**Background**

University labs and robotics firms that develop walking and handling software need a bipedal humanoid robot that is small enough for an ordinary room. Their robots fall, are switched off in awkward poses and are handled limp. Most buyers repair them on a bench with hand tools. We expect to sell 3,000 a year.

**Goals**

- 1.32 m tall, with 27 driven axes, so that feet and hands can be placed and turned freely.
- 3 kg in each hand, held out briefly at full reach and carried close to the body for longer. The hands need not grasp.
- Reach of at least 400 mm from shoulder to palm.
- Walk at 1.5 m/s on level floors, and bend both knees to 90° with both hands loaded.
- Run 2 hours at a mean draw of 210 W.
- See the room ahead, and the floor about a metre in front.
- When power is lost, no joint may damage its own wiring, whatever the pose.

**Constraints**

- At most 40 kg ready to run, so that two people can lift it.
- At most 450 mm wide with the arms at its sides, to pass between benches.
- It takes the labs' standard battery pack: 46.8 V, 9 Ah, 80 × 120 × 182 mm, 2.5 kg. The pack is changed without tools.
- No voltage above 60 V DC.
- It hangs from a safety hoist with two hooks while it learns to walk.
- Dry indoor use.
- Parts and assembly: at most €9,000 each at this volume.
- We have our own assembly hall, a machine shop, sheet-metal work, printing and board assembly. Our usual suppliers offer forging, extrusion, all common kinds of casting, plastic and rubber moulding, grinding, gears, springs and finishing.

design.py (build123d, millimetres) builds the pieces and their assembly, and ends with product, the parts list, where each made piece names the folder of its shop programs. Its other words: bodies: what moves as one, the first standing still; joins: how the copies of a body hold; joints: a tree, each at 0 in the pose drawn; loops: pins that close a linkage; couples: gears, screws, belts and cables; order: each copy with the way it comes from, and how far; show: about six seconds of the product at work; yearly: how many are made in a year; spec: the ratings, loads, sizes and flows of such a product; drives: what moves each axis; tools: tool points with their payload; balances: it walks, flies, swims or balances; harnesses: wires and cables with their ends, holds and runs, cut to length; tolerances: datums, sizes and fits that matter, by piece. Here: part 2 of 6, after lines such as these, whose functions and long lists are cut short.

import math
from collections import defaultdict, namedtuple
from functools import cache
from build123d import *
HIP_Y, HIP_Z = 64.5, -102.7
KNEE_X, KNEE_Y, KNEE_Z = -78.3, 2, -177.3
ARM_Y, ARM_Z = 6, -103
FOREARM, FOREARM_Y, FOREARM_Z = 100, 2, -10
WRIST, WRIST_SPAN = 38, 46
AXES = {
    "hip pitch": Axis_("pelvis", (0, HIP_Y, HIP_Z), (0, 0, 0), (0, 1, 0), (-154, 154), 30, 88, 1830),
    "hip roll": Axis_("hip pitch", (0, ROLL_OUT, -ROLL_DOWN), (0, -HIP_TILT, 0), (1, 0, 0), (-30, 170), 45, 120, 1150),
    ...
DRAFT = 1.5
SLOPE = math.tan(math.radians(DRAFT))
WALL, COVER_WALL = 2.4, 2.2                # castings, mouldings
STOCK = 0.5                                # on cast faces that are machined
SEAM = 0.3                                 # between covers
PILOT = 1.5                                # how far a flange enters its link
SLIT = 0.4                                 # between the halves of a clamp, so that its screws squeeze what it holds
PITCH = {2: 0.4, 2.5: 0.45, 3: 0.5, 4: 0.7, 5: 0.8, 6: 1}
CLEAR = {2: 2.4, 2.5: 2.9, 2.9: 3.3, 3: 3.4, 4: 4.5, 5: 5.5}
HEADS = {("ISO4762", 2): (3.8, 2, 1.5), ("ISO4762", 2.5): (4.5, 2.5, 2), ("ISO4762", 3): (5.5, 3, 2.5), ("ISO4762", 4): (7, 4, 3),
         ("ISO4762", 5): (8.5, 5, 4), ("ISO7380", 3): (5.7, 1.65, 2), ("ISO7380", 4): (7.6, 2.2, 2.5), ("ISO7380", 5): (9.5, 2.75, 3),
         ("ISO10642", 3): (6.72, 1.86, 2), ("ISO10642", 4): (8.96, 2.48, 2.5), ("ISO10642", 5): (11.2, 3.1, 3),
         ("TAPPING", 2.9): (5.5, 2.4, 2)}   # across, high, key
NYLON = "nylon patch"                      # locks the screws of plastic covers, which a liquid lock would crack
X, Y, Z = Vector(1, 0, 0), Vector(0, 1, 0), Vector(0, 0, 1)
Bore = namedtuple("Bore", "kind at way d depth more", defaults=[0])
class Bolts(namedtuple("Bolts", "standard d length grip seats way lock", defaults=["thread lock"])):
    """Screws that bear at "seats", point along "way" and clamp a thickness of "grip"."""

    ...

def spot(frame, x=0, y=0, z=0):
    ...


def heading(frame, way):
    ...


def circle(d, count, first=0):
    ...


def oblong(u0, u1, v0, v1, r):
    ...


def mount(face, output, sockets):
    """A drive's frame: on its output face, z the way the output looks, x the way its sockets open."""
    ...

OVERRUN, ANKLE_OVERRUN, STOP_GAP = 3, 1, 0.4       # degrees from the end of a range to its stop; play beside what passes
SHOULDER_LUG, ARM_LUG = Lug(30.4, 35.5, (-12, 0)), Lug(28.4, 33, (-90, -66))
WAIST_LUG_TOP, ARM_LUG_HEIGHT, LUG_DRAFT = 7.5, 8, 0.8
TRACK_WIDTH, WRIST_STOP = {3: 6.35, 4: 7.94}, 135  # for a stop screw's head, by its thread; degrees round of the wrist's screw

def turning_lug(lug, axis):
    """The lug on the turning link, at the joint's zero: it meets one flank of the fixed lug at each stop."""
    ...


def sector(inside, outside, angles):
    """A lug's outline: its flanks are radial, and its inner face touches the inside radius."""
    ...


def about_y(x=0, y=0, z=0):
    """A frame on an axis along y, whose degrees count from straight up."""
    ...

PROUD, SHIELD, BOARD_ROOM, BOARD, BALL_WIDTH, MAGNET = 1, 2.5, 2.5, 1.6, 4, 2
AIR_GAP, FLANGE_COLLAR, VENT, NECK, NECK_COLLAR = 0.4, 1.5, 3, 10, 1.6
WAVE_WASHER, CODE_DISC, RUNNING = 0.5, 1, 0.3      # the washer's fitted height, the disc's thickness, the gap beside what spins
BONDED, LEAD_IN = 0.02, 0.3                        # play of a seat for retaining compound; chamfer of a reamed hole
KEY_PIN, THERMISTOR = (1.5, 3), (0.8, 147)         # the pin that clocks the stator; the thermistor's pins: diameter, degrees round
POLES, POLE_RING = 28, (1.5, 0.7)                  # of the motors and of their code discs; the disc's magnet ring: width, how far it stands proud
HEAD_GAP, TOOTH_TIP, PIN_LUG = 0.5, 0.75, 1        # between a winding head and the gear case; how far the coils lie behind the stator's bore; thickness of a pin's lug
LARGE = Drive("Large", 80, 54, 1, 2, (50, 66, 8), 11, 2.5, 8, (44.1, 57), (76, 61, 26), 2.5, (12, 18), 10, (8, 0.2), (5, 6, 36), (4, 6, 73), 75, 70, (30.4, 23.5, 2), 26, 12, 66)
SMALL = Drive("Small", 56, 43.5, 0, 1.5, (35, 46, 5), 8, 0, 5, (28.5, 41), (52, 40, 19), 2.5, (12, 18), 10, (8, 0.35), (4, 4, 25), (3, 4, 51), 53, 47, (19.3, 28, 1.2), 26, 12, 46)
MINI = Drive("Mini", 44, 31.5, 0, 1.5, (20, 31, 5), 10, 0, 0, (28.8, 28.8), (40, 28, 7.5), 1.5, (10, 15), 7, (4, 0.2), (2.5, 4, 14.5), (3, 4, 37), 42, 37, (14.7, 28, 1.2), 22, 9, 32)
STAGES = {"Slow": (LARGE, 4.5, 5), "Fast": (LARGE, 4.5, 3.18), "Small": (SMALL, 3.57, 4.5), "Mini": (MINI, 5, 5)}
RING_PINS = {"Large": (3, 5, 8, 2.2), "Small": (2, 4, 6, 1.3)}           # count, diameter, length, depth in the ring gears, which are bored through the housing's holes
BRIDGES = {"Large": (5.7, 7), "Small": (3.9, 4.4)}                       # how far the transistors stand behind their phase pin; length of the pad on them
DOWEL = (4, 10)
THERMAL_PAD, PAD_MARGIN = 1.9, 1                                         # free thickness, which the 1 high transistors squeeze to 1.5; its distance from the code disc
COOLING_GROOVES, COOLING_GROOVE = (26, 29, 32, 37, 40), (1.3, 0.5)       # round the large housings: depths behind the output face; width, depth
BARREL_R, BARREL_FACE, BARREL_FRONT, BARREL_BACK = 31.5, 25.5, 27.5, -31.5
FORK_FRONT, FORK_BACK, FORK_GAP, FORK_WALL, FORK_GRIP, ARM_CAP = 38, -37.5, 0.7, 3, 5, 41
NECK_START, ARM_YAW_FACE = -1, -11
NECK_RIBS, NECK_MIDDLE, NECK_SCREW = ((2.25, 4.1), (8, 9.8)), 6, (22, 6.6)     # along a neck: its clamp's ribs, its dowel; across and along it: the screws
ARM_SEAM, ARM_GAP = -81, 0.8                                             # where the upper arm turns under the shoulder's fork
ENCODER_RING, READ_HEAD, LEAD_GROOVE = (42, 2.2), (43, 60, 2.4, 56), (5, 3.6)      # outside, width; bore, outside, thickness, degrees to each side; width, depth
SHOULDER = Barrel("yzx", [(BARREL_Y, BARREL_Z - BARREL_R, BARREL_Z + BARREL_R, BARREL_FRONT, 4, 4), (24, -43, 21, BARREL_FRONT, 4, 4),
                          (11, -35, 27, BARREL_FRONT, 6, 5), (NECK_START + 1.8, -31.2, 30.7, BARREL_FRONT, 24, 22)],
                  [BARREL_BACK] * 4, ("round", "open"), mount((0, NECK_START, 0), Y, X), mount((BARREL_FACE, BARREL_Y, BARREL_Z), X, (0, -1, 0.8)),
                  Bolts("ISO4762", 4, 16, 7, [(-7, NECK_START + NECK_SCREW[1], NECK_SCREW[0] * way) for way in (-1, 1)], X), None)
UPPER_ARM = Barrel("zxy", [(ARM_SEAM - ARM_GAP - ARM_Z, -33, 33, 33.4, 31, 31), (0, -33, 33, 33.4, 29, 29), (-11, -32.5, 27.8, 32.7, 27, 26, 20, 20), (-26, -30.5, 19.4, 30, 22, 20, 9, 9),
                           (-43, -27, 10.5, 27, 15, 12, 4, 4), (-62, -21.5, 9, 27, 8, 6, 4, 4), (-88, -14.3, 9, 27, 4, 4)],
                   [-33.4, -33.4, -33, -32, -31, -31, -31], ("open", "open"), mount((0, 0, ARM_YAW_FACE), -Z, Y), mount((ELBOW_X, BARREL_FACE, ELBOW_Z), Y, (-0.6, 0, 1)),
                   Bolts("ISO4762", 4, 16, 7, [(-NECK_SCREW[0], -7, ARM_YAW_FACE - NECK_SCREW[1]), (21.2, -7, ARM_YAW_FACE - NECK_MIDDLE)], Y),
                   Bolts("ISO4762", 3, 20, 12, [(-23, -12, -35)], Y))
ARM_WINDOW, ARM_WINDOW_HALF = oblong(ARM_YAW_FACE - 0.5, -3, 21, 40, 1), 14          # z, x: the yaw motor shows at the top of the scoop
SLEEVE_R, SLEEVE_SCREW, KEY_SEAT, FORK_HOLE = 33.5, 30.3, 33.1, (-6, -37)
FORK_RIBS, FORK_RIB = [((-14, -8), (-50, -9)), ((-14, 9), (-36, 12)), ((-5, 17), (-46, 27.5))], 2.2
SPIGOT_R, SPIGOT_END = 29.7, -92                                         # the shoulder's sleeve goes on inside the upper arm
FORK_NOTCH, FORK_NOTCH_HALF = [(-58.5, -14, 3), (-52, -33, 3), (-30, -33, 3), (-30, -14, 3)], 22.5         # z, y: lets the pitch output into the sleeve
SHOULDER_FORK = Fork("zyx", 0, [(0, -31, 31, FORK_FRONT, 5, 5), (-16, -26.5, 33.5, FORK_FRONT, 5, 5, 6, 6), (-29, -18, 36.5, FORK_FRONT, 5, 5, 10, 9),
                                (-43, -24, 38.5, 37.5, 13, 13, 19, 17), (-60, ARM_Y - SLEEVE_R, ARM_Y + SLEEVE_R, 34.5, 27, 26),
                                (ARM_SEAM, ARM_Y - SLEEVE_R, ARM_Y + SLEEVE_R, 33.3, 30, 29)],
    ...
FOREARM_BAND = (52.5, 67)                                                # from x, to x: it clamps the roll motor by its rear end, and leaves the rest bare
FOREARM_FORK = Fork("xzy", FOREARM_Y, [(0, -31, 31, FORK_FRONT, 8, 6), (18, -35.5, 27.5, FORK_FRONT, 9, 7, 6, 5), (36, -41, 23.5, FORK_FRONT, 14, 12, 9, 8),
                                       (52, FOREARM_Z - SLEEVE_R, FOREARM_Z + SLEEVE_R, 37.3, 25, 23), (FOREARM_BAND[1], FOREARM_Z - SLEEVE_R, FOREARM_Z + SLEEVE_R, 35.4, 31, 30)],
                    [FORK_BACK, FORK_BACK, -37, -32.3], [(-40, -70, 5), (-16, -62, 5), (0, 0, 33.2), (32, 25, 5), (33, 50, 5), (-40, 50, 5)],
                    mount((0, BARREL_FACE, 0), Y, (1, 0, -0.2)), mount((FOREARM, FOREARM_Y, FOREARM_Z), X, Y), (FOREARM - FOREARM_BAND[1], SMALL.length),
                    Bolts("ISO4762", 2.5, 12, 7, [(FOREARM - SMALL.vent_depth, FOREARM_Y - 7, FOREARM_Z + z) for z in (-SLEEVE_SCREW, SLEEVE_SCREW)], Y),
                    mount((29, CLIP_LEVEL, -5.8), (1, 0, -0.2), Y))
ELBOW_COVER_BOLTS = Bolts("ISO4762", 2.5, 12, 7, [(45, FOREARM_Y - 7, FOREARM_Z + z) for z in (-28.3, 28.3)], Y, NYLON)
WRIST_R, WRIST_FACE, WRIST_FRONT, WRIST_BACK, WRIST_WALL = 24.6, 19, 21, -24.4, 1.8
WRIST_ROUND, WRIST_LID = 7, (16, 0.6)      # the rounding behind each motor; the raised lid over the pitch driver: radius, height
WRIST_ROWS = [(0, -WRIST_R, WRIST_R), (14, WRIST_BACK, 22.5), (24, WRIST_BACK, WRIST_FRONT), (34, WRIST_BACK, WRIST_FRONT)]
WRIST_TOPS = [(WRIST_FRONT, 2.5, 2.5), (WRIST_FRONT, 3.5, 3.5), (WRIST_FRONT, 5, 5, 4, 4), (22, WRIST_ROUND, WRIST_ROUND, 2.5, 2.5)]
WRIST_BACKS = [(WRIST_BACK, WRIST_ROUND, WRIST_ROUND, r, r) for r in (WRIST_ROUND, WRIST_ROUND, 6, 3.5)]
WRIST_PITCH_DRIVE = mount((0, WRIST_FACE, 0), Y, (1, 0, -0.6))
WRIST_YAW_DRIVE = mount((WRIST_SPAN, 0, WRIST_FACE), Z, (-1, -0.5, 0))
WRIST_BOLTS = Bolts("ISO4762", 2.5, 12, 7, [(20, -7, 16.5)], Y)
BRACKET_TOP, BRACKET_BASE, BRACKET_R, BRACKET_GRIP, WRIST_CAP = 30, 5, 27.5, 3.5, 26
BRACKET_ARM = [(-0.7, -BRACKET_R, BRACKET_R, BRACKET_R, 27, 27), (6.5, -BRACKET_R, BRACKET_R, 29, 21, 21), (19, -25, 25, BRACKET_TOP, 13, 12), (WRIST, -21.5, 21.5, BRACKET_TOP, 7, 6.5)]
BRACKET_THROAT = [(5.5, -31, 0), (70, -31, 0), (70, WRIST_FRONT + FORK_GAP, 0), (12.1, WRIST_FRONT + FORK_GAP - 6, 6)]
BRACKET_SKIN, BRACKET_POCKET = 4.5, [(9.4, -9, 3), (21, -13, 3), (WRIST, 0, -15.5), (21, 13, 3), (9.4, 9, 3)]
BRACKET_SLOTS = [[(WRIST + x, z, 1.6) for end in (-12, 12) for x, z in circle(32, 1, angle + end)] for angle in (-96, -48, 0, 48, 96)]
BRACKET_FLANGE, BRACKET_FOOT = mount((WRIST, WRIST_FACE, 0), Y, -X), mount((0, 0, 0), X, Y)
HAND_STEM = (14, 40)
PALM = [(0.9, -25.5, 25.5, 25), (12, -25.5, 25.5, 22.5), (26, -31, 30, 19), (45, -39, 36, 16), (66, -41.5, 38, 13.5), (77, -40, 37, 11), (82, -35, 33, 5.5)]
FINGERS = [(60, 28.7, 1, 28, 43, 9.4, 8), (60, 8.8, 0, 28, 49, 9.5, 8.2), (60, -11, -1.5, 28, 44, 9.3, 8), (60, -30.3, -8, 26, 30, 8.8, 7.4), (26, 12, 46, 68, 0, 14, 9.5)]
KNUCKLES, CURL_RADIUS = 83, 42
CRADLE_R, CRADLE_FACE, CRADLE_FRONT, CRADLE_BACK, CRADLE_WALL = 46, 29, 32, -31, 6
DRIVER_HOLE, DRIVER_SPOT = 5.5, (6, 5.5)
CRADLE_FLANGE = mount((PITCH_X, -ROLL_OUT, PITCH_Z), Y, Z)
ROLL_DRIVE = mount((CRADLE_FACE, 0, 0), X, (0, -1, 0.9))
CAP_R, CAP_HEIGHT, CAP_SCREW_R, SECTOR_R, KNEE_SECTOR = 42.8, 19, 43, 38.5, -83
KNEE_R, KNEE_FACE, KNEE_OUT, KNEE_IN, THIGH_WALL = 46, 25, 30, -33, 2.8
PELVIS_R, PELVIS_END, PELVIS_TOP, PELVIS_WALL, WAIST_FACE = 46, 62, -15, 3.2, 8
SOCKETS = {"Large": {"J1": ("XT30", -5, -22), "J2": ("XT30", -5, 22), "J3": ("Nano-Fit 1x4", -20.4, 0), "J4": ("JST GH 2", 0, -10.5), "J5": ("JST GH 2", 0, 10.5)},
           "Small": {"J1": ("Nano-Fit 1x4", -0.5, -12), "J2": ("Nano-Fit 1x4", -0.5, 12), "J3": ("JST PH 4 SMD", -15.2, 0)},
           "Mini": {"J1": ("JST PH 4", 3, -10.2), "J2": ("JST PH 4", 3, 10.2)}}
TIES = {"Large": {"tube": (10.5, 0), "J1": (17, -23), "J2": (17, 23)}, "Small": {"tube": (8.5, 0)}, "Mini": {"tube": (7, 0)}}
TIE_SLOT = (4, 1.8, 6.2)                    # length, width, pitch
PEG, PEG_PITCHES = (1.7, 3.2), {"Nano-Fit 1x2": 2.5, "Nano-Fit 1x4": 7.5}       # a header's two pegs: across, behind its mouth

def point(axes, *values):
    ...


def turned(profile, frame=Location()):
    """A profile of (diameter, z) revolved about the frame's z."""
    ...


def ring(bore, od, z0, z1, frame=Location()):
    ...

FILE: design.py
def belt(circles, axes, level, inset=0):
    """The outline that runs anticlockwise round circles (u, v, r); a negative r is a hollow."""
    circles = [(u, v, r - inset) for u, v, r in circles]
    normals = [math.atan2(v1 - v0, u1 - u0) - math.acos((r0 - r1) / math.hypot(u1 - u0, v1 - v0))
               for (u0, v0, r0), (u1, v1, r1) in zip(circles, circles[1:] + circles[:1])]
    on = lambda c, a: point(axes, c[0] + c[2] * math.cos(a), c[1] + c[2] * math.sin(a), level)
    edges = []
    for k, c in enumerate(circles):
        a = normals[k - 1]
        turn = (normals[k] - a) % math.tau - math.tau * (c[2] < 0)
        if c[2]:
            edges.append(Edge.make_three_point_arc(on(c, a), on(c, a + turn / 2), on(c, a + turn)))
        edges.append(Edge.make_line(on(c, normals[k]), on(circles[(k + 1) % len(circles)], normals[k])))
    return Face(Wire(edges))


def prism(circles, axes, start, end, inset=0):
    return Solid.extrude(belt(circles, axes, start, inset), point(axes, 0, 0, end - start))


def slab(circles, axes, start, end, edge=0, inset=0, draft=DRAFT):
    """An outline drawn from start to end with draft, its far edge rounded."""
    face, way = belt(circles, axes, start, inset), point(axes, 0, 0, end - start)
    solid = Solid.extrude(face, way)
    sides = [f for f in solid.faces() if abs(f.normal_at().dot(way)) < 0.001]
    solid = solid.draft(sides, Plane(point(axes, 0, 0, start), z_dir=way), draft)
    return solid.fillet(edge, solid.faces().sort_by(Axis((0, 0, 0), way))[-1].edges()) if edge else solid


def drum(u, v, r, axes, start, end, edge=0, draft=DRAFT):
    """A round boss or recess of radius r at start, with draft toward end."""
    height = abs(end - start)
    base = Plane(point(axes, u, v, start), x_dir=point(axes, -0.6, 0.8, 0), z_dir=point(axes, 0, 0, end - start))
    solid = Solid.make_cone(r, r - height * math.tan(math.radians(draft)), height, base)
    return solid.fillet(edge, solid.faces().sort_by(Axis(base.origin, base.z_dir))[-1].edges()) if edge else solid


def post(u, v, r, axes, tip, root):
    """A boss of radius r at its tip, which thickens toward its root."""
    return drum(u, v, r, axes, tip, root, draft=-1)


def rib(u0, u1, v0, v1, axes, tip, root):
    return slab(oblong(u0, u1, v0, v1, 0), axes, tip, root, draft=-1)


def half_section(row, base, chine):
    """The ten corners of a section's control polygon: flank, corner, top, corner, flank."""
    t, u0, u1, top, *corners = row
    a0, b0, a1, b1 = (corners * 2)[:4]
    up, sides = math.copysign(1, top - base), []
    for u, a, b, way in ((u0, a0, b0, 1), (u1, a1, b1, -1)):
        a, b = min(a, 0.49 * (u1 - u0)), min(b, 0.98 * abs(top - base))
        flank = [(t, u + way * SLOPE * abs(h - base), h) for h in (base, top - up * b, top - up * 0.43 * b)]
        flank[2] = (t, flank[2][1] + way * chine * a, flank[2][2])
        lean = SLOPE * abs(top - base) * (1 - a / (0.5 * (u1 - u0)))
        sides.append(flank + [(t, u + way * (lean + (0.43 + chine / 2) * a), top), (t, u + way * (lean + a), top)])
    return sides[0] + sides[1][::-1]


def thinned(rows, base, wall, ends):
    """The rows of the room inside a wall; it runs past open ends."""
    up, inner = math.copysign(1, rows[0][3] - base), []
    for k, (t, u0, u1, top, *corners) in enumerate(rows):
        before, after = rows[max(k - 1, 0)], rows[min(k + 1, len(rows) - 1)]
        end = ends[0] if k == 0 else ends[1] if k == len(rows) - 1 else None
        rates = [0 if end == "round" else out * (after[i] - before[i]) / (after[0] - before[0]) for i, out in ((1, -1), (2, 1), (3, up))]
        flare = (rates[0] + rates[1]) / 2
        inward = math.copysign(1, after[0] - before[0]) * (1 if k == 0 else -1)
        shift = {"open": -0.5 * inward, "shut": wall * inward}.get(end, wall * flare / math.hypot(1, flare))
        d0, d1, down = (wall * math.hypot(1, r) - r * shift for r in rates)
        inner.append((t + shift, u0 + d0, u1 - d1, top - up * down, *(max(c - d, 1) for c, d in zip(corners, (d0, down, d1, down)))))
    return inner


def flow(rows, axes, base=0, wall=0, ends=("open", "open"), creases=(), chine=0):
    """Half a body, lofted along axes[0] through rows (station, from, to, top, corner across, corner high) and standing on its parting at base.
    A second pair of corner sizes is for the "to" side. An end is "open", "shut" or "round". With wall: the room inside.
    Creases are rows with a sharp edge; a chine puts one along the top of the flanks."""
    if wall:
        rows, base = thinned(rows, base, wall, ends), base - math.copysign(1, rows[0][3] - base)
    nets = [half_section(row, base, chine) for row in rows]
    for k, inward in ((0, 1), (-1, -2)):
        lean = math.copysign(0.6 * SLOPE, rows[inward][0] - rows[k][0]) * (ends[k] != "round")
        nets[k] = [(t + lean * abs(h - base), u, h) for t, u, h in nets[k]]
    steps = [max(math.dist(p[i], q[i]) for i in (0, 9)) for p, q in zip(nets, nets[1:])]

    def handle(k, i, reach):
        rates = [[(b - a) / steps[j] for a, b in zip(nets[j][i], nets[j + 1][i])] for j in (max(k - 1, 0), min(k, len(steps) - 1))]
        rate = rates[reach > 0] if k in creases else [2 * p * q / (p + q) if p * q > 0 else 0 for p, q in zip(*rates)]
        if (k == 0 and ends[0] == "round") or (k == len(steps) and ends[1] == "round"):
            rate = [rate[0], 0, 0]
        return point(axes, *(c + r * reach for c, r in zip(nets[k][i], rate)))

    strips, faces, rim = ((0, 2), (1, 5), (4, 6), (5, 9), (8, 10)), [], []
    for k, step in enumerate(steps):
        net = [[handle(j, i, reach) for i in range(10)] for j, reach in ((k, 0), (k, step / 3), (k + 1, -step / 3), (k + 1, 0))]
        faces += [Face.make_bezier_surface([line[a:b] for line in net]) for a, b in strips]
        rim += [Edge.make_bezier(*(line[i] for line in net)) for i in (0, 9)]
    for end, net, other in zip(ends, (nets[0], nets[-1]), (nets[-1], nets[0])):
        p = [point(axes, *c) for c in net]
        if end == "round":
            middle = (p[0] + p[9]) / 2
            out = point(axes, net[0][0] - other[0][0], 0, 0).normalized() * (p[0] - middle).length
            spindle = Axis(middle, (p[0] - middle).cross(out))
            faces += [Face.revolve(e, 180, spindle) for e in (Edge.make_line(*p[:2]), Edge.make_bezier(*p[1:5]), Edge.make_line(p[4], (p[4] + p[5]) / 2))]
            rim.append(Edge.make_three_point_arc(p[0], middle + out, p[9]))
        else:
            rim.append(Edge.make_line(p[9], p[0]))
            faces.append(Face(Wire([Edge.make_bezier(*p[a:b]) for a, b in strips] + [Edge.make_line(p[9], p[0])])))
    return Solid(Shell(faces + [Face(Wire.combine(rim)[0])])).fix()


def other_half(rows, tops):
    return [(*row[:3], top, *row[4:]) for row, top in zip(rows, tops)]


def cutter(bore):
    """What a drill, tap or mill takes away."""
    kind, at, way, d, depth, more = bore
    frame = Location(Plane(at, z_dir=-way)) * Rot(0, 0, 17)
    if kind in ("journal", "groove"):
        return ring(more, d, 0.05, -depth, frame) if kind == "journal" else ring(more - 2, d, 0, -depth, frame)
    if kind == "track":
        start, turn = more
        path = Edge.make_three_point_arc(*[at + (start - at).rotate(Axis((0, 0, 0), way), turn * share) for share in (0, 0.5, 1)])
        with BuildSketch(mode=Mode.PRIVATE) as slot:
            SlotArc(path.moved(frame.inverse()), d)
        return Solid.extrude(slot.face(), -Z * depth).moved(frame)
    core = d - PITCH[d] if kind == "tap" else d
    floor = depth + (2 * PITCH[d] if kind == "tap" else 0)
    mouth = [(0, 0.05), (more + 0.1, 0.05), (d, (d - more) / 2)] if more and kind in ("sink", "ream") else [(0, 0.05), (d, 0.05)]
    tip = [(core, -depth), (core, -floor)] * (floor > depth) + [(0, -floor - 0.3 * core * (kind not in ("flat", "seat")))]
    return turned(mouth + [(d, -depth)] + tip, frame)


def facing(centre, out, d):
    """A spot face that takes the stock off a cast seat; centre lies in the finished face, which looks along out."""
    return Bore("flat", Vector(centre) + out * (2 * STOCK), -out, d, 2 * STOCK)


def machined(blank, bores):
    with BuildPart() as part:
        add(blank)
        for kinds in (("seat", "flat"), ("groove", "journal", "track"), ("drill", "sink", "ream"), ("tap",)):
            if tools := [cutter(b) for b in bores if b.kind in kinds]:
                add(tools, mode=Mode.SUBTRACT)
    return part.part


def mirrored(piece):
    with BuildPart() as part:
        add(piece)
        mirror(about=Plane.XZ, mode=Mode.REPLACE)
    return part.part


def revolved(profile, bores=()):
    """A turned piece from its profile of (diameter, z), with its holes."""
    with BuildPart() as part:
        with BuildSketch(Plane.XZ):
            Polygon(*[(d / 2, z) for d, z in profile], align=None)
        revolve(axis=Axis.Z)
        if bores:
            add([cutter(b) for b in bores], mode=Mode.SUBTRACT)
    return part.part


def sleeve(bore, od, z0, z1):
    return revolved([(bore, z0), (od, z0), (od, z1), (bore, z1)])


@cache
def make_screw(standard, d, length):
    across, high, key = HEADS[standard, d]
    head = {"ISO4762": [(d, 0), (across, 0), (across, 0.9 * high), (0.9 * across, high)], "ISO10642": [(d, -high), (across, 0)]}.get(
        standard, [(d, 0), (across, 0), (across, 0.2 * high), (0.85 * across, 0.55 * high), (0.5 * across, high)])
    with BuildPart() as part:
        add(turned([(0, -length), (0.76 * d, -length), (d, 0.12 * d - length), *head, (0, head[-1][1])]))
        with BuildSketch(Plane.XY.offset(head[-1][1])):
            RegularPolygon(key / 2, 6, major_radius=False)
        extrude(amount=-0.55 * high, mode=Mode.SUBTRACT)
    return part.part


def seat_frames(bolts):
    return [Location(Plane(p, z_dir=bolts.way)) * Rot(0, 0, 37) for p in bolts.seats]


def bosses(bolts, d, reach):
    """Drafted bosses from the face where the screwed pieces meet: reach is positive on the threaded side, negative on the heads' side."""
    return [turned([(0, bolts.grip), (d, bolts.grip), (d + SLOPE * abs(reach), bolts.grip + reach), (0, bolts.grip + reach)], f) for f in seat_frames(bolts)]


def wall_bosses(bolts, r, link, reach):
    """Bosses on a link's parting face, each drawn out sideways into the nearer wall."""
    base = bolts.seats[0][1] + bolts.grip
    places = [[Vector(p).dot(point(link.axes, *way)) for way in ((1, 0, 0), (0, 1, 0))] for p in bolts.seats]
    return [slab([(u, v, r), (u, v + math.copysign(12, v), r)], link.axes, base - math.copysign(2, reach), base + reach, draft=-1) for u, v in places]


def wells(bolts, depth):
    """Moulded wells for the heads, with their clearance holes."""
    head, hole = HEADS[bolts.standard, bolts.d][0] + 0.5, CLEAR[bolts.d]
    top, end = head + SLOPE * depth, bolts.grip + 0.5
    return [turned([(0, -depth), (top, -depth), (head, 0), (hole + 2 * SLOPE * end, 0), (hole, end), (0, end)], f) for f in seat_frames(bolts)]


def pilots(bolts):
    """Moulded holes in which tapping screws form their thread."""
    return [turned([(0, bolts.grip - 0.5), (0.82 * bolts.d, bolts.grip - 0.5), (0.73 * bolts.d, bolts.length + 0.8), (0, bolts.length + 0.8)], f) for f in seat_frames(bolts)]


def cup(s, frame):
    """The lip that a module's front face is screwed to, with its register."""
    return turned([(0, 6), (s.od + 9.6, 6), (s.od + 9, -PROUD - 4), (s.od - 1, -PROUD - 4), (s.od - 1.3, -PROUD - STOCK), (0, -PROUD - STOCK)], frame * Rot(0, 0, 23))


def cup_mouth(s, frame):
    return turned([(0, -3), (s.roller[0] + 7.2, -3), (s.roller[0] + 6.4, 9), (0, 9)], frame * Rot(0, 0, 23))


def cup_bores(s, frame):
    return [s.cup_seat(frame, 4), *s.case_bolts(frame).through()]


def saddle_core(s, frame, start, end, d=None):
    return Solid.make_cylinder((d or s.od) / 2 - STOCK, end - start, Plane(frame * Rot(0, 0, 23) * Pos(0, 0, -end)))


def slit(z0, z1, side=-1, frame=Location()):
    """Sets a half's parting face back between two levels; the half lies on this side of the frame's x."""
    return prism(oblong(-120, 120, z0, z1, 0), "yzx", -side, SLIT * side).moved(frame)


def pip(s, frame, way, reach):
    """Enters a vent of the module, and clocks it."""
    root = Location(Plane(spot(frame, z=-s.vent_depth), z_dir=way))
    return turned([(0, s.od / 2 - 1.6), (VENT - 0.35, s.od / 2 - 1.6), (VENT - 0.2, s.od / 2 + 0.4), (VENT + 2, s.od / 2 + 0.4), (VENT + 2.5, reach), (0, reach)], root)


def flange_boss(s, frame, top):
    """The boss by which an arm sits on an output flange; top is the arm's outer face."""
    d = s.roller[0]
    return turned([(0, -STOCK), (d - 1.2, -STOCK), (d - 1, -PILOT), (d + 4.4, -PILOT), (d + 4.4 + 2 * SLOPE * top, top - 1.3), (0, top - 1.3)], frame * Rot(0, 0, 160))


def flange_hollows(s, frame, grip, top, wall, cap=0):
    """The recess for the flange screws, the rebate of its cap, and the cable's way out toward the frame's x."""
    d, slot = s.roller[0], s.tube[0] / 2
    rebate = [(d + 0.7, top - 1), (cap + 0.5, top - 1), (cap + 0.7, top + 2)] if cap else [(d + 1.2, top + 2)]
    way = slab([(0, 0, max(slot + 0.2, 0.16 * d)), (d / 2 + 2, 0, slot)], "xyz", -PILOT - 0.5, top - wall - 0.3, 0.4 * slot * (s is LARGE))
    return [turned([(0, grip), (d + 0.2, grip), *rebate, (0, top + 2)], frame * Rot(0, 0, 160)), way.moved(frame)]


def round_cap(d):
    with BuildPart() as part:
        with BuildSketch(Plane.XZ):
            with BuildLine():
                Polyline((0, 1.9), (0, 0), (d / 2, 0), (d / 2 - 0.1, 1.1))
                TangentArc((0, 1.9), (d / 2 - 0.1, 1.1), tangent=(1, 0))
            make_face()
        revolve(axis=Axis.Z)
    return part.part


def take(*tools):
    """Cuts each tool in turn from the part that is being built."""
    for tool in tools:
        add(tool, mode=Mode.SUBTRACT)


def less(solid, *tools):
    with BuildPart(mode=Mode.PRIVATE) as part:
        add(solid)
        take(*tools)
    return part.part


def strip(path, width, r):
    """The outline of a strip along a path of corners, bent to an inside radius r."""
    ways = [(Vector(b) - Vector(a)).normalized() for a, b in zip(path, path[1:])]
    right, left = [], []
    for k, p in enumerate(map(Vector, path)):
        a, b = ways[max(k - 1, 0)], ways[min(k, len(ways) - 1)]
        across = Z.cross(a + b).normalized()
        if k in (0, len(ways)):
            right.append((*tuple(p - across * (width / 2))[:2], 0))
            left.append((*tuple(p + across * (width / 2))[:2], 0))
        else:
            turn = math.copysign(1, a.cross(b).Z)
            u, v, _ = p + across * (turn * (r + width / 2) / across.dot(Z.cross(a)))
            right.append((u, v, r + width if turn > 0 else -r))
            left.append((u, v, -r if turn > 0 else r + width))
    return right + left[::-1]


# ================================================================ drive modules
def housing_profile(s):
    """Outside from the front to the rear, then the bores from the rear to the front."""
    od, stator, lip = s.od - 0.04, s.stator[0], s.roller[1] - 4
    step = [(s.gear_case + BONDED, 0.3 - s.roller_back), (s.roller[1] + BONDED, 0.8 - s.roller_back)] * (s.gear_case > s.roller[1])
    return [(od - 1, -PROUD), (od, -PROUD - 0.5), (od, 0.5 - s.length), (od - 1, -s.length),
            (stator + 1.6, -s.length), (stator + 1, 0.3 - s.length), (stator + 1, -s.shield_front), (stator + 0.05, -s.shield_front),
            (stator + 0.05, -s.stack_front), (stator - 2, -s.stack_front), (stator - 2, -s.seat_back), (s.gear_case + 0.8, -s.seat_back),
            (s.gear_case + BONDED, 0.4 - s.seat_back), *step, (s.roller[1] + BONDED, -s.roller_front), (lip, -s.roller_front), (lip, -PROUD)]


def cooling_grooves():
    """Floor diameter, and z of the front and the rear flank."""
    return [(LARGE.od - 2 * COOLING_GROOVE[1], -depth, -depth - COOLING_GROOVE[0]) for depth in COOLING_GROOVES]


def housing_bores(s):
    """The screws in front and in the wall, the pins of ring gears and stator, and four holes that vent the windings and clock the module on its saddle's pip."""
    vents = [Bore("drill", way * (s.od / 2) - Z * s.vent_depth, -way, VENT, (s.od - s.stator[0]) / 2 + 0.5) for way in (X, Y, -Y, -X)]
    ways = [heading(pin, Z) for pin in s.ring_pins()]
    pins = [Bore("ream", way * (s.od / 2) + Z * s.ring_pins()[0].position.Z, -way, RING_PINS[s.name][1], (s.od - s.roller[1]) / 2 + 1) for way in ways]
    key = Bore("ream", spot(s.key_pin(), z=KEY_PIN[1] + 0.2), X, KEY_PIN[0] - 0.01, (s.od - s.stator[0]) / 2 + 0.5)
    locks = [bore for b in s.lock_bolts(Location(), 0, (s.od - s.roller[1]) / 2 + 0.2) for bore in b.tapped() if s is LARGE]
    return [*s.case_bolts(Location()).tapped(), *vents, *pins, key, *locks]


def flange_profile(s, neck=0):
    """The seat of the roller bearing, a stop for the tube, and a flared bore for the cable."""
    d, bore, stop = s.roller[0], s.tube[0] + 0.1, tube_ends(s)[1]
    flare = s.tube_bore + (12 if neck else 0.12 * d)
    return [(d - 0.85, neck), (d - 0.05, neck - 0.4), (d - 0.05, 0.4 - s.roller_front), (d - BONDED, 0.1 - s.roller_front), (d - BONDED, -s.roller_back),
            (d + 4, -s.roller_back), (d + 4, -s.gears_front), (bore + 0.6, -s.gears_front), (bore, 0.3 - s.gears_front), (bore, stop), (s.tube_bore, stop),
            (s.tube_bore, neck - (flare - s.tube_bore) * 0.7), (flare, neck)]


def collar_profile(s, end=-PILOT - 0.03):
    """Pressed on the flange and backed by the link, it keeps the roller bearing's inner ring against its shoulder."""
    bore, od = s.roller[0] - 0.09, s.roller[0] + 4
    return [(od, end), (od, -s.roller_front), (bore + 0.3, -s.roller_front), (bore, 0.45 - s.roller_front), (bore, end)]


def planet_circle(s, stage, ratio):
    """Diameters of the sun, of a planet and of the circle that the planets stand on."""
    sun = s.rings[stage] / (ratio - 1)
    return sun, (s.rings[stage] - sun) / 2, (s.rings[stage] + sun) / 2


def flange_bores(s, neck=0):
    d = s.flange_screws[0]
    dogs = [Bore("ream", Vector(x, y, -s.gears_front), Z, s.dog_root - 0.02, s.gears_front + s.dog_height + 0.5, s.dog_root + 2 * LEAD_IN) for x, y in s.dog_pins()]
    if neck:
        return dogs + [Bore("ream", Vector(s.roller[0] / 2, 0, NECK_MIDDLE), -X, DOWEL[0], DOWEL[1] / 2)]
    return dogs + [Bore("tap", p, -Z, d, s.gears_front + 2 * PITCH[d]) for p in s.pattern(s.flange_screws, Location(), 0)]


def shield_profile(s):
    """The rear bearing slides in its seat against a wave washer; the code disc runs in a recess behind it."""
    od, seat, rim, boss = s.stator[0] + 1.06, s.ball[1] + 0.01, s.board_circle - 4, BALL_WIDTH - s.ball_back
    floor, shoulder = CODE_DISC + RUNNING - s.disc_back, sum(s.ball) / 2 + 0.4
    dish = [(s.disc + 6, -s.hub_front), (s.disc + 6 + 2 * s.dish, -s.shield_front)] * bool(s.dish)
    return [(seat + 3, boss), (seat + 3, -s.hub_front), *dish, (od - 0.6, -s.shield_front), (od, -s.shield_front - 0.3), (od, -s.board_front),
            (rim, -s.board_front), (rim, -s.shield_back), (s.disc + 1, -s.shield_back), (s.disc + 1, floor), (shoulder, floor), (shoulder, -s.hub_front),
            (seat, -s.hub_front), (seat, boss - 0.3), (seat + 0.6, boss)]


def shield_bores(s):
    screws = [b._replace(depth=s.board_front - s.shield_front + 1) for b in s.board_bolts().tapped() + s.bridge_bolts().tapped()]
    return screws + [Bore("drill", Vector(x, y, -s.shield_front), -Z, d + 1.5, SHIELD - s.dish + 0.3) for x, y, d in s.lead_pins()]


def shaft_profile(s):
    """Two journals, and between them the rotor's seat with its shoulder."""
    d, front, rear = s.ball[0] + 0.01, -s.gears_back, -s.disc_back
    shoulder = front - BALL_WIDTH - 0.7
    return [(d - 0.6, front), (d, front - 0.3), (d, front - BALL_WIDTH), (d + 2.3, front - BALL_WIDTH), (d + 2.8, shoulder + 0.4), (d + 2.8, shoulder), (d + 1.96, shoulder),
            (d + 1.96, BALL_WIDTH + 0.3 - s.ball_back), (d + 1.4, BALL_WIDTH - s.ball_back), (d, BALL_WIDTH - s.ball_back), (d, rear + 0.3), (d - 0.6, rear),
            (s.shaft_bore, rear), (s.shaft_bore, front)]


def tube_ends(s):
    return RUNNING - s.board_front, -0.1 * s.roller[0]


def cable_tube(s):
    return sleeve(s.tube_bore, s.tube[0], *tube_ends(s))


@cache
def bearing_ring(bore, od, width, outer):
    race, seat, ridge = (bore + od) / 2 + (0.05 if outer else -0.05), od if outer else bore, (od - bore) / 4
    return revolved([(seat, 0), (race, 0), (race, width / 4), (race + ridge, width / 2), (race, 3 * width / 4), (race, width), (seat, width)])


@cache
def ring_gears(s):
    """Both ring gears in one steel case, which also seats the rotor's front bearing."""
    od, (first, second), seat = s.gear_case + 0.07, s.rings, s.ball[1] + BONDED
    nose, mouth = [(s.nose_d, -s.case_back), (s.nose_d, -s.gears_back)] * bool(s.nose), max(od - 4, second + 0.8)
    step = [(first, 1 - s.case_back), (second, 1 - s.case_back)] * bool(s.nose)
    neck = [(s.neck_d, -s.seat_back), (s.neck_d, -s.case_back)] * bool(s.neck)
    return revolved([(mouth, -s.roller_back), (od, -s.roller_back), (od, -s.seat_back), *neck, *nose, (seat + 3, -s.gears_back),
                     (seat + 3, -s.gears_back - BALL_WIDTH), (seat, -s.gears_back - BALL_WIDTH), (seat, -s.gears_back), (seat - 1.2, -s.gears_back),
                     (seat - 1.2, 1 - s.gears_back), (first, 1 - s.gears_back), *step, (second, -s.gears_front), (mouth, -s.gears_front)],
                    [Bore("flat", spot(pin, z=3), heading(pin, -Z), RING_PINS[s.name][1], 3) for pin in s.ring_pins()])

@cache
def planet_stage(kind, stage):
    """A carrier with its three planets, drawn at their pitch circles. The first carries the second sun; the second, the pins that drive flange and link."""
    s, ratio = STAGES[kind][0], STAGES[kind][1 + stage]
    sun, planet, track = planet_circle(s, stage, ratio)
    front, back = ((s.gears_middle + 0.3, s.gears_back - 1.3), (s.gears_front, s.gears_middle))[stage]
    with BuildPart() as part:
        add(ring(s.tube[0] + 0.5, track + planet / 2, -front, -front - 1))
        with BuildSketch(Plane.XY.offset(-front - 1)):
            with Locations(circle(track, 3)):
                Circle(planet / 2 - 0.15)
        extrude(amount=front + 1 - back)
        if stage:
            with BuildSketch(Plane.XY.offset(-front)):
                with Locations(s.dog_pins()):
                    Circle(s.flange_screws[0] / 2)
            extrude(amount=front + s.dog_height)
            chamfer(part.edges().group_by(Axis.Z)[-1], LEAD_IN)
            # The roots are diamond pins, whose lands face the way of the torque; of a pair, one stays round.
            with BuildSketch(Plane.XY.offset(-front)):
                with Locations(s.dog_pins()):
                    Circle(s.dog_root / 2)
                Circle(s.flange_screws[2] / 2 + s.dog_root / 6, mode=Mode.INTERSECT)
                Circle(s.flange_screws[2] / 2 - s.dog_root / 6, mode=Mode.SUBTRACT)
                if len(s.dog_pins()) == 2:
                    with Locations(s.dog_pins()[0]):
                        Circle(s.dog_root / 2)
            extrude(amount=front - LEAD_IN)
        else:
            add(ring(s.tube[0] + 0.5, planet_circle(s, 1, STAGES[kind][2])[0], -s.gears_front - 1.1, -front))
    return part.part


@cache
def sun_pinion(s, ratio):
    """Its stem is relieved under the shaft's journal, so that the press doesn't widen the bearing."""
    sun, bore, stem = planet_circle(s, 0, ratio)[0], s.tube[0] + 0.5, s.shaft_bore + 0.03
    front, relief = -s.gears_middle - 1.4, -s.gears_back - BALL_WIDTH
    return revolved([(bore, front), (sun, front), (sun, 1.1 - s.gears_back), (stem + 1, 1.1 - s.gears_back), (stem + 1, -s.gears_back), (stem - 0.08, -s.gears_back),
                     (stem - 0.08, relief), (stem, relief - 0.2), (stem, relief - s.nose - 6), (bore, relief - s.nose - 6)])


def stator_stack(s):
    return sleeve(s.stator[1], s.stator[0], -s.stack_front, -s.stack_back)


def windings(s, rear):
    """One end of the windings; the rear one carries pins for the driver on lugs, and their insulating collars clock the end shield."""
    z0 = -s.stack_back if rear else s.overhang - s.stack_front
    with BuildPart() as part:
        add(ring(s.winding_bore, s.stator[0] - 4, z0, z0 - s.overhang))
        for x, y, d in s.lead_pins() * rear:
            root, tip = z0 - s.overhang, -s.board_front - BOARD - 0.5
            lug = [(x, y, d / 2 + 0.8), (*circle(s.winding_bore + 2.4, 1, math.degrees(math.atan2(y, x)))[0], 1.1)]
            add(prism(lug, "xyz", root, root + PIN_LUG))
            add(turned([(0, root), (d + 1.3, root), (d + 1.3, -s.shield_back), (d, -s.shield_back - 0.6), (d, tip), (0, tip)], Pos(x, y)))
    return part.part


@cache
def stator(s):
    """A keyway runs along the back of its stack."""
    with BuildPart() as part:
        add([stator_stack(s), windings(s, False), windings(s, True)])
        take(prism(oblong(-s.od, s.key_pin().position.X + 0.2, -KEY_PIN[0] / 2 - 0.05, KEY_PIN[0] / 2 + 0.05, 0), "xyz", 0, -s.shield_front))
    return part.part


@cache
def rotor(s):
    """The magnet ring, on a web between the two bearings."""
    od, hub = s.stator[1] - 2 * AIR_GAP, s.ball[0] + 2
    bore, web = round(max(0.86 * od, s.nose_d + 1)), -s.gears_back - BALL_WIDTH - 0.7
    return revolved([(bore, -s.stack_front), (od, -s.stack_front), (od, -s.stack_back), (bore, -s.stack_back),
                     (bore, web - 0.07 * od), (hub, web - 0.07 * od), (hub, web), (bore, web)])


@cache
def code_disc(s):
    """A magnet ring with as many poles as the motor, on a disc whose hub stops against the rear bearing."""
    bore, hub, face = s.ball[0] + 0.04, s.ball[0] + 2, s.ball_back - s.disc_back
    inside, poles = s.disc - 2 * POLE_RING[0], face - POLE_RING[1]
    return revolved([(bore, 0), (hub, 0), (hub, face + CODE_DISC), (s.disc, face + CODE_DISC), (s.disc, poles), (inside, poles), (inside, face), (bore, face)])


@cache
def wave_washer(s):
    return sleeve(sum(s.ball) / 2 + 0.2, s.ball[1] - 0.2, -WAVE_WASHER, 0)


@cache
def cable_bush(s):
    """It stands still in the driver, so that the cable bends over its round lip and never over the end of the turning tube."""
    bore, od, top = s.tube_bore, s.board_bore + 0.05, BOARD + 0.6
    with BuildPart() as part:
        add(turned([(bore, 0), (od - 0.6, 0), (od, 0.3), (od, BOARD), (od + 1.6, BOARD), (od + 1.6, top), (bore, top)]))
        fillet(part.edges().filter_by(GeomType.CIRCLE).group_by(Axis.Z)[-1].sort_by(SortBy.RADIUS)[0], 1.5)
    return part.part


@cache
def thermal_pad(s):
    """Lies on the end shield, under the transistors and clear of the code disc's recess; drawn at its free thickness."""
    with BuildPart() as part:
        with BuildSketch(Plane.XY.offset(-s.shield_back)):
            with Locations(s.half_bridges()):
                Rectangle(BRIDGES[s.name][1], s.half_bridges()[2][1] + 0.2)
            Circle(s.disc / 2 + PAD_MARGIN, mode=Mode.SUBTRACT)
        extrude(amount=-THERMAL_PAD)
    return part.part


@cache
def output_magnet(s):
    return sleeve(s.tube[0] + 0.05, s.magnet, 0, MAGNET)


@cache
def tube_bush():
    """A cable bush with a socket, which holds a tube that stands still."""
    with BuildPart() as part:
        add([cable_bush(SMALL), ring(SMALL.tube[0] + BONDED, SMALL.board_bore - 0.55, 0, -MAGNET)])
    return part.part


@cache
def encoder_ring():
    return sleeve(SMALL.roller[0] + 4 + BONDED, ENCODER_RING[0], NECK_COLLAR - ENCODER_RING[1], NECK_COLLAR)


def read_head_bolts(frame=Location()):
    return Bolts("ISO10642", SMALL.case_screws[0], 8, READ_HEAD[2], SMALL.pattern(SMALL.case_screws, frame, READ_HEAD[2] - PROUD)[1:3], heading(frame, -Z))


@cache
def read_head():
    """An arc on the module's front face, opposite its sockets."""
    bore, od, thick, half = READ_HEAD
    with BuildPart() as part:
        with BuildSketch(Plane.XZ.rotated((0, 0, 180 - half))):
            Polygon((bore / 2, -PROUD), (od / 2, -PROUD), (od / 2, thick - PROUD), (bore / 2, thick - PROUD), align=None)
        revolve(axis=Axis.Z, revolution_arc=2 * half)
        take([cutter(b) for b in read_head_bolts().through()])
    return part.part


def pegs(kind, x, y, opens=0):
    return [spot(Pos(x, y) * Rot(0, 0, opens), -PEG[1], side * PEG_PITCHES[kind] / 2) for side in (1, -1) if kind in PEG_PITCHES]


def driver_board(s):
    """Its parts stand on +z, which looks to the rear of the module."""
    with BuildPart() as part:
        with BuildSketch():
            Circle(s.board_d / 2)
            Circle(s.board_bore / 2, mode=Mode.SUBTRACT)
            with Locations([(x, -y) for x, y in s.board_holes()]):
                Circle(1.1, mode=Mode.SUBTRACT)
            for x, y, d in s.lead_pins():
                with Locations((x, -y)):
                    Circle(d / 2 + 0.15, mode=Mode.SUBTRACT)
            with Locations(*TIES[s.name].values()), GridLocations(0, TIE_SLOT[2], 1, 2):
                SlotOverall(*TIE_SLOT[:2], mode=Mode.SUBTRACT)
            if holes := [peg for kind, x, y in SOCKETS[s.name].values() for peg in pegs(kind, x, -y)]:
                with Locations(holes):
                    Circle(PEG[0] / 2, mode=Mode.SUBTRACT)
        extrude(amount=BOARD)
    return part.part


@cache
def make_large_housing():
    with BuildPart() as part:
        add(revolved(housing_profile(LARGE), housing_bores(LARGE)))
        take([ring(floor, LARGE.od + 1, front, rear) for floor, front, rear in cooling_grooves()])
    return part.part


@cache
def make_large_flange():
    return revolved(flange_profile(LARGE), flange_bores(LARGE))


@cache
def make_large_end_shield():
    return revolved(shield_profile(LARGE), shield_bores(LARGE))


@cache
def make_large_rotor_shaft():
    return revolved(shaft_profile(LARGE))


@cache
def make_large_cable_tube():
    return cable_tube(LARGE)


@cache
def make_large_driver_board():
    return driver_board(LARGE)


@cache
def make_small_housing():
    return revolved(housing_profile(SMALL), housing_bores(SMALL))


@cache
def make_small_flange():
    return revolved(flange_profile(SMALL), flange_bores(SMALL))


@cache
def make_small_end_shield():
    return revolved(shield_profile(SMALL), shield_bores(SMALL))


@cache
def make_small_rotor_shaft():
    return revolved(shaft_profile(SMALL))


@cache
def make_small_cable_tube():
    return cable_tube(SMALL)


@cache
def make_small_driver_board():
    return driver_board(SMALL)


@cache
def make_mini_housing():
    return revolved(housing_profile(MINI), housing_bores(MINI))


@cache
def make_mini_flange():
    return revolved(flange_profile(MINI), flange_bores(MINI))


@cache
def make_mini_end_shield():
    return revolved(shield_profile(MINI), shield_bores(MINI))


@cache
def make_mini_rotor_shaft():
    return revolved(shaft_profile(MINI))


@cache
def make_mini_cable_tube():
    return cable_tube(MINI)


@cache
def make_mini_driver_board():
    return driver_board(MINI)


@cache
def make_large_bearing_collar():
    return revolved(collar_profile(LARGE))


@cache
def make_small_bearing_collar():
    return revolved(collar_profile(SMALL))


@cache
def make_mini_bearing_collar():
    return revolved(collar_profile(MINI))


@cache
def make_neck_bearing_collar():
    return revolved(collar_profile(SMALL, NECK_COLLAR))


@cache
def make_neck_flange():
    return revolved(flange_profile(SMALL, NECK), flange_bores(SMALL, NECK))


# ================================================================ arms
def cross_lug(lug, frame, z0, z1, way):
    """An end stop's lug between two levels of the frame. It tapers from the parting plane toward "way", across the joint's axis."""
    x, y = circle(2, 1, sum(lug.angles) / 2)[0]
    side = math.copysign(1, y if way.X else x)
    outline = oblong(*sorted((lug.inside * side, (lug.outside + 1) * side)), z0, z1, 0)
    taper = slab(outline, "yzx" if way.X else "xzy", 0, lug.outside / 2 * (way.X + way.Y), draft=LUG_DRAFT)
    return (taper & prism(sector(lug.inside / 2, lug.outside, lug.angles), "xyz", z0 - 1, z1 + 1)).moved(frame)


def on_housing(lug, s):
    """The lug reaches into the module's saddle, and is bored with it."""
    return lug._replace(inside=s.od / 2 - 6)


SHOULDER_STOP = NECK_START - PROUD + STOP_GAP / 2, SHOULDER.rows[-1][0] - STOP_GAP        # y between which the two lugs overlap


def shoulder_lug():
    """The pitch stop under the shoulder; it passes outside the encoder's read head"""
    return cross_lug(turning_lug(SHOULDER_LUG, AXES["shoulder pitch"]), about_y(), SHOULDER_STOP[0], NECK_MIDDLE, -Y)


def upper_arm_lug():
    """The yaw stop inside the wall; it meets a tab on the end of the fork's spigot"""
    lug, top = turning_lug(ARM_LUG, AXES["shoulder yaw"]), SPIGOT_END - ARM_Z - STOP_GAP
    taper = slab(oblong(-lug.outside, lug.outside, top - ARM_LUG_HEIGHT, top, 0), "xzy", lug.outside, lug.inside / 2, draft=3)
    return (taper & prism(sector(lug.inside / 2, lug.outside, lug.angles), "xyz", 0, top + 1)) - Solid.make_cylinder(lug.inside, top + 1)


def barrel_half(link, front):
    rows = link.rows if front else other_half(link.rows, link.backs)
    top, neck = (BARREL_FRONT if front else BARREL_BACK), link.neck
    up, wall = math.copysign(1, top), WALL if front else COVER_WALL
    u, v = (link.drive.position.dot(point(link.axes, *way)) for way in ((1, 0, 0), (0, 1, 0)))
    with BuildPart() as room:
        add(flow(rows, link.axes, wall=wall, ends=link.ends))
        if link.ends[0] != "round":
            add(drum(u, v, BARREL_R - wall, link.axes, -up, top - up * wall, 1.5))
        take([rib(-50, 50, z0, z1, "yzx", -2 * up, 45 * up).moved(neck) for z0, z1 in NECK_RIBS])
        take([rib(u0, u1, 3, NECK + 0.7, "yzx", -2 * up, 45 * up).moved(neck) for u0, u1 in ((-49, -17.9), (16.8 if link is UPPER_ARM else 17.9, 49))])
        if link.more:
            take(wall_bosses(link.more, 3.4 if front else 4.2, link, 40 * up))
        if front:
            take(cup(SMALL, link.drive), post(0, NECK_MIDDLE, 3.6, "yzx", 10, 40).moved(neck))
        if front and link is UPPER_ARM:
            take(upper_arm_lug())
    with BuildPart() as part:
        add(flow(rows, link.axes, ends=link.ends))
        if link.ends[0] != "round":
            add(drum(u, v, BARREL_R, link.axes, 0, top, 3))
        take(room.part, saddle_core(SMALL, neck, -NECK - 1, 1, SMALL.roller[0]))
        if link is SHOULDER and not front:
            add(shoulder_lug())
        if link is UPPER_ARM:
            take(slab(ARM_WINDOW, link.axes, -up, ARM_WINDOW_HALF * up, draft=3))
        take(cup_mouth(SMALL, link.drive) if front else slit(-40, NECK + 9, frame=neck))
    return part.part


def barrel_bores(link, front):
    d = SMALL.roller[0]
    bores = [Bore("seat", link.neck.position, heading(link.neck, Z), d, NECK + 1, d - 2)]
    for bolts in filter(None, (link.clamp, link.more)):
        for seat in bolts.seats:
            screw = bolts._replace(seats=[seat])
            bores += screw.tapped() if front else screw.through(33 - bolts.grip, X * (seat == UPPER_ARM.clamp.seats[1]))
    dowel = Bore("drill", spot(link.neck, d / 2 - 1, 0, NECK_MIDDLE), heading(link.neck, X), DOWEL[0] + 0.1, DOWEL[1] / 2 + 1.5)
    return bores + ([dowel, *cup_bores(SMALL, link.drive)] if front else [])


def fork_key(link):
    """A screw in the rear shell or the band, whose tip enters a vent of the module."""
    return Bolts("ISO7380", 3, 8, 0, [spot(link.drive, -KEY_SEAT, 0, -SMALL.vent_depth)], heading(link.drive, X))


def fork_half(link, front):
    rows, ends = link.rows if front else other_half(link.rows, link.backs), ("round", "open")
    up, gap = (1, BARREL_FRONT + FORK_GAP) if front else (-1, BARREL_BACK - FORK_GAP)
    top = FORK_FRONT - BARREL_FACE
    with BuildPart() as room:
        add(flow(rows, link.axes, link.base, FORK_WALL, ends))
        take(rib(-50, 50, 0.8 - link.saddle[1], 0, "yzx", -2 * up, 42 * up).moved(link.drive))
        if link is SHOULDER_FORK:
            take([rib(z - 8, z + 3.5, y - 3.2, y + 3.2, "zyx", -2 * up, 25 * up) for _, y, z in link.clamp.seats[::2]])
            take(*[slab([(*end, FORK_RIB) for end in ends], link.axes, gap + 0.1, FORK_FRONT, draft=-DRAFT) for ends in FORK_RIBS if front])
        else:
            take(wall_bosses(ELBOW_COVER_BOLTS, 2.6, link, 38))
    with BuildPart() as part:
        add(flow(rows, link.axes, link.base, ends=ends))
        if link is SHOULDER_FORK:
            spigot = saddle_core(SMALL, link.drive, 0, SMALL.length, 2 * (SPIGOT_R + STOCK))
            add(spigot & slab(oblong(SPIGOT_END, ARM_SEAM + 2, -40, 40, 0), link.axes, 0, 40 * up, draft=1))
            take(slab(FORK_NOTCH, link.axes, -up, FORK_NOTCH_HALF * up, 2))
        if link is SHOULDER_FORK and front:
            add(spigot & cross_lug(on_housing(ARM_LUG, SMALL), Pos(0, ARM_Y), SPIGOT_END - ARM_LUG_HEIGHT, SPIGOT_END + 2, X))
        take(room.part, slab(link.swing, link.axes, link.base - up, gap), saddle_core(SMALL, link.drive, 0, link.saddle[1]))
        if front:
            add(flange_boss(SMALL, link.flange, top))
            take(*flange_hollows(SMALL, link.flange, FORK_GRIP, top, FORK_WALL, ARM_CAP))
        else:
            take(slit(-150, 0, frame=link.drive))
    return part.part


@cache
def forearm_band_casting():
    rows = [(x, FOREARM_Z - SLEEVE_R, FOREARM_Z + SLEEVE_R, FOREARM_Y - SLEEVE_R, corner, corner - 1) for x, corner in zip(FOREARM_BAND, (29, 31))]
    with BuildPart() as part:
        add(flow(rows, FOREARM_FORK.axes, FOREARM_Y))
        take(saddle_core(SMALL, FOREARM_FORK.drive, 0, 50), slit(-150, 0, frame=FOREARM_FORK.drive))
    return part.part


@cache
def elbow_cover_moulding():
    """Lies over the elbow motor's rear end and the wrist roll driver, between upper arm and band."""
    link, ends = FOREARM_FORK, ("round", "open")
    rows = other_half(link.rows[:3], link.backs) + [(FOREARM_BAND[0] - SEAM, FOREARM_Z - SLEEVE_R, FOREARM_Z + SLEEVE_R, link.backs[-1], 27, 26)]
    with BuildPart() as part:
        add(flow(rows, link.axes, link.base, ends=ends))
        take(less(flow(rows, link.axes, link.base, COVER_WALL, ends), wall_bosses(ELBOW_COVER_BOLTS, 3.7, link, -40)))
        take(slab(link.swing, link.axes, link.base + 1, BARREL_BACK - FORK_GAP), wells(ELBOW_COVER_BOLTS, 34))
    return part.part


def fork_bolts(link):
    return SMALL.flange_bolts(link.flange, FORK_GRIP, 12)


def fork_bores(link, front):
    start = link.saddle[0] - ARM_LUG_HEIGHT * (front and link is SHOULDER_FORK)
    saddle = SMALL.saddle(link.drive, start - 1, link.saddle[1] - start + 1.2)
    if front:
        return [saddle, *link.clamp.tapped(), *SMALL.link_bores(link.flange), *fork_bolts(link).through(), *ELBOW_COVER_BOLTS.tapped() * (link is FOREARM_FORK)]
    key = fork_key(link)
    bores = [saddle, *link.clamp.through(22, point(link.axes, 0, 1, 0)), Bore("flat", key.seats[0] - key.way * 3, key.way, 6.4, 3), *key.tapped()]
    return bores + [Bore("drill", Vector(FORK_BACK, *FORK_HOLE), X, 3, 7)] * (link is SHOULDER_FORK)


def wrist_nose(up):
    """The rows round the yaw motor, with its rounded back."""
    rows, flat = [], WRIST_R - WRIST_ROUND
    for angle in (0, 20, 38, 54, 68, 80):
        y, x = circle(2 * WRIST_R, 1, angle)[0]
        left = math.sqrt(WRIST_ROUND ** 2 - max(x - flat, 0) ** 2)
        rows.append((WRIST_SPAN + x, WRIST_BACK + WRIST_ROUND - left, WRIST_FRONT, y * up, left, 0.9 * (y - math.sqrt(max(flat ** 2 - x ** 2, 0))), 2.5, 2.5))
    return rows


def wrist_half(front):
    """Holds the pitch module in a cup, and the yaw module across it."""
    up = 1 if front else -1
    rows = [row + top for row, top in zip(WRIST_ROWS, WRIST_TOPS if front else WRIST_BACKS)] + wrist_nose(up)
    floor, face, r = WRIST_BACK + WRIST_WALL, WRIST_FACE - PROUD, MINI.od / 2
    with BuildPart() as part:
        add(flow(rows, "xzy", ends=("round", "shut")))
        lying = turned([(0, floor - 1), (MINI.od - 8.1, floor - 1), (MINI.od + 0.3, floor + 3.2), (MINI.od + 0.3, 30), (0, 30)], Pos(WRIST_SPAN, 0, 0) * Rot(0, 0, -90 * up))
        take(lying & slab(oblong(10, 80, floor, face + 0.22, 0), "xzy", -up, 26 * up, draft=0.55), cup_mouth(MINI, WRIST_YAW_DRIVE))
        take(slab(oblong(23.4, 33, 9 if front else -1.5, face - 0.4, 2.2), "xzy", -up, 18.8 if front else floor + 0.4, 1.4))
        if front:
            take(slab(oblong(19.5, 33, floor + 1.2, -13, 2.8), "xzy", -1, 18.4, 2))
            take(drum(0, 0, r - 0.3, "xzy", -1, face - STOCK, draft=1), cup_mouth(MINI, WRIST_PITCH_DRIVE))
        else:
            add(drum(0, 0, WRIST_LID[0], "xzy", WRIST_BACK + 0.5, WRIST_BACK - WRIST_LID[1], draft=30))
            take(drum(0, 0, r + 0.5, "xzy", 1, floor, 4.4), slab(oblong(6, 33, floor + 1.2, -4, 4), "xzy", 1, floor + 0.4, 3))
    return part.part


def wrist_bores(front):
    lip = [b._replace(at=b.at + Z * 0.5, more=b.more + 1, depth=b.depth + 0.5) for b in MINI.case_bolts(WRIST_YAW_DRIVE).through() if (b.at.Y > 0) == front]
    if front:
        return [MINI.cup_seat(WRIST_PITCH_DRIVE, WRIST_FACE - PROUD), *MINI.case_bolts(WRIST_PITCH_DRIVE).through(), *WRIST_BOLTS.tapped(), *lip]
    return WRIST_BOLTS.through(18) + lip


BRACKET_BOLTS = MINI.flange_bolts(BRACKET_FLANGE, BRACKET_GRIP, 8)
BRACKET_FOOT_BOLTS = SMALL.flange_bolts(BRACKET_FOOT, BRACKET_BASE, 12)
BRACKET_BORES = [*MINI.link_bores(BRACKET_FLANGE), *BRACKET_BOLTS.through(), *SMALL.link_bores(BRACKET_FOOT), *BRACKET_FOOT_BOLTS.through(2),
                 Bore("sink", Vector(0, 0, 0), X, 6, BRACKET_BASE + 1.5, 8), SMALL.stop_track(BRACKET_FOOT, WRIST_STOP, AXES["wrist roll"])]


@cache
def wrist_bracket_casting():
    under = WRIST_FRONT + FORK_GAP
    top = BRACKET_TOP - WRIST_FACE
    with BuildPart() as part:
        cuff = [(x, z0, z1, -BRACKET_R, *BRACKET_ARM[0][4:]) for x, z0, z1, *_ in BRACKET_ARM[:3]]
        add([flow(BRACKET_ARM, "xzy", ends=("shut", "round")), flow(cuff, "xzy")])
        take(prism(BRACKET_THROAT, "xyz", -40, 40), slab(BRACKET_POCKET, "xzy", under - 6, BRACKET_TOP - BRACKET_SKIN, 1))
        take([slab(outline, "xzy", under - 1, BRACKET_TOP - BRACKET_SKIN, 1, draft=3) for outline in BRACKET_SLOTS])
        add([slab(oblong(4, 11.5, z, z + 1.8, 0), "xzy", BRACKET_TOP - 3.5, -4, draft=0.55) for z in (-4.9, 3.1)])
        add(flange_boss(MINI, BRACKET_FLANGE, top))
        take(*flange_hollows(MINI, BRACKET_FLANGE, BRACKET_GRIP, top, BRACKET_SKIN + 2, WRIST_CAP))
        take(slab([(20, 0, 2.4), (WRIST - 8, 0, 2.4)], "xzy", WRIST_FACE - PILOT - 1, BRACKET_TOP - BRACKET_SKIN - 0.1, 1.8))
    return part.part


HAND_CORE = [(0, 0), (SMALL.roller[0] - 1, 0), (SMALL.roller[0] - 0.05, -0.5), (SMALL.roller[0] - 0.05, -8), (HAND_STEM[0], -8),
             (HAND_STEM[0] - 2, -HAND_STEM[1]), (0, -HAND_STEM[1])]
HAND_CORE_BORES = [b._replace(depth=9.5) for b in SMALL.flange_bolts(Location(), BRACKET_BASE, 12).tapped()]
HAND_SOCKET = mount((0, 0, 0), -X, Y)


def hand_socket():
    """What the mould's side core leaves for the hand's aluminium core."""
    d, (stem, length) = SMALL.roller[0], HAND_STEM
    return turned([(0, 40), (d + 1.2, 40), (d, -8), (stem + 0.1, -8), (stem - 1.9, -length - 0.3), (0, -length - 0.3)], HAND_SOCKET)


def oval_limb(rows):
    """A loft through ovals (x, from z, to z, half thickness, middle y), with a seam along each of its widest lines."""
    sections = []
    for x, z0, z1, half, y in rows:
        sides = [Edge.make_bezier((x, y, a), (x, y + 4 * h / 3, a), (x, y + 4 * h / 3, b), (x, y, b)) for a, b, h in ((z0, z1, half), (z1, z0, -half))]
        sections.append(Wire(sides))
    return Solid.make_loft(sections)

def finger(x0, z0, splay, straight, curled, root, tip):
    """The skin over a row of balls that runs straight out of the palm and then curls toward it."""
    balls = []
    for share in (k / 200 for k in range(201)):
        run = share * (straight + curled)
        turn = max(run - straight, 0) / CURL_RADIUS
        x, z = circle(2 * (min(run, straight) + CURL_RADIUS * math.sin(turn)), 1, splay)[0]
        balls.append((x0 + x, CURL_RADIUS * (math.cos(turn) - 1), z0 + z, root + (tip - root) * share ** 2))

    def row(x, size=1):
        cuts = [(y, z, size * math.sqrt(r ** 2 - (x - centre) ** 2)) for centre, y, z, r in balls if abs(x - centre) < r]
        (low, high), across = ((min(cut[i] - cut[2] for cut in cuts), max(cut[i] + cut[2] for cut in cuts)) for i in (0, 1))
        return x, *across, (high - low) / 2, (high + low) / 2

    start = KNUCKLES if curled else x0
    free = [row(start + share * (balls[-1][0] + tip - start)) for share in (0, 0.15, 0.3, 0.45, 0.6, 0.72, 0.83, 0.92, 0.972, 0.997)]
    return [oval_limb(free), oval_limb([row(x0, 0.85), row(KNUCKLES - 8), free[0]])] if curled else oval_limb(free)


@cache
def hand_moulding():
    with BuildPart() as part:
        add(oval_limb([(*row, 0) for row in PALM]))
        for sizes in FINGERS:
            add(finger(*sizes))
    return part.part


# ================================================================ legs
POCKET_DRAFT = 0.55
CRADLE_BOLTS = LARGE.flange_bolts(CRADLE_FLANGE, CRADLE_WALL, 16, "ISO7380")
CRADLE_BOLTS = CRADLE_BOLTS._replace(seats=[p + Y * ((p.X - CRADLE_BACK + 1) * math.tan(math.radians(POCKET_DRAFT)) + 0.02) for p in CRADLE_BOLTS.seats])


def cap_bolts(drive, depth):
    return Bolts("ISO4762", 2.5, 8, 3, [spot(drive, x, y, -depth - 3) for x, y in circle(2 * CAP_SCREW_R, 4)[1:]], heading(drive, Z), NYLON)


def driver_hole(head):
    """Lets a straight driver through the cradle's far wall to a flange screw; a spot face starts the drill on the round"""
    mouth = Vector(head.X, math.sqrt(CRADLE_R ** 2 - (head.Z - DRIVER_SPOT[0] / 2) ** 2), head.Z)
    if head.Z > LARGE.od / 2:
        return [Bore("drill", mouth, -Y, DRIVER_HOLE, 34.5)]
    return [Bore("flat", mouth, -Y, *DRIVER_SPOT), Bore("drill", mouth, -Y, DRIVER_HOLE, 15)]


ROLL_CAP_BOLTS = cap_bolts(ROLL_DRIVE, CRADLE_FACE - CRADLE_BACK)
KNEE_CAP_DEPTH = KNEE_Y + KNEE_FACE - KNEE_IN
CRADLE_BORES = [*cup_bores(LARGE, ROLL_DRIVE), *ROLL_CAP_BOLTS.tapped(), Bore("seat", spot(CRADLE_FLANGE, z=-4), Y, LARGE.roller[0], 4),
                Bore("sink", CRADLE_FLANGE.position, Y, 16, CRADLE_WALL + 1, 18), *LARGE.dog_bores(CRADLE_FLANGE),
                *[Bore("drill", p, Y, CLEAR[5], CRADLE_WALL + 1) for p in LARGE.pattern(LARGE.flange_screws, CRADLE_FLANGE, 0)], *[b for head in CRADLE_BOLTS.seats for b in driver_hole(head)]]


HIP_STOP = PELVIS_END + STOP_GAP, HIP_Y + STOCK - STOP_GAP                # y between which the two lugs overlap
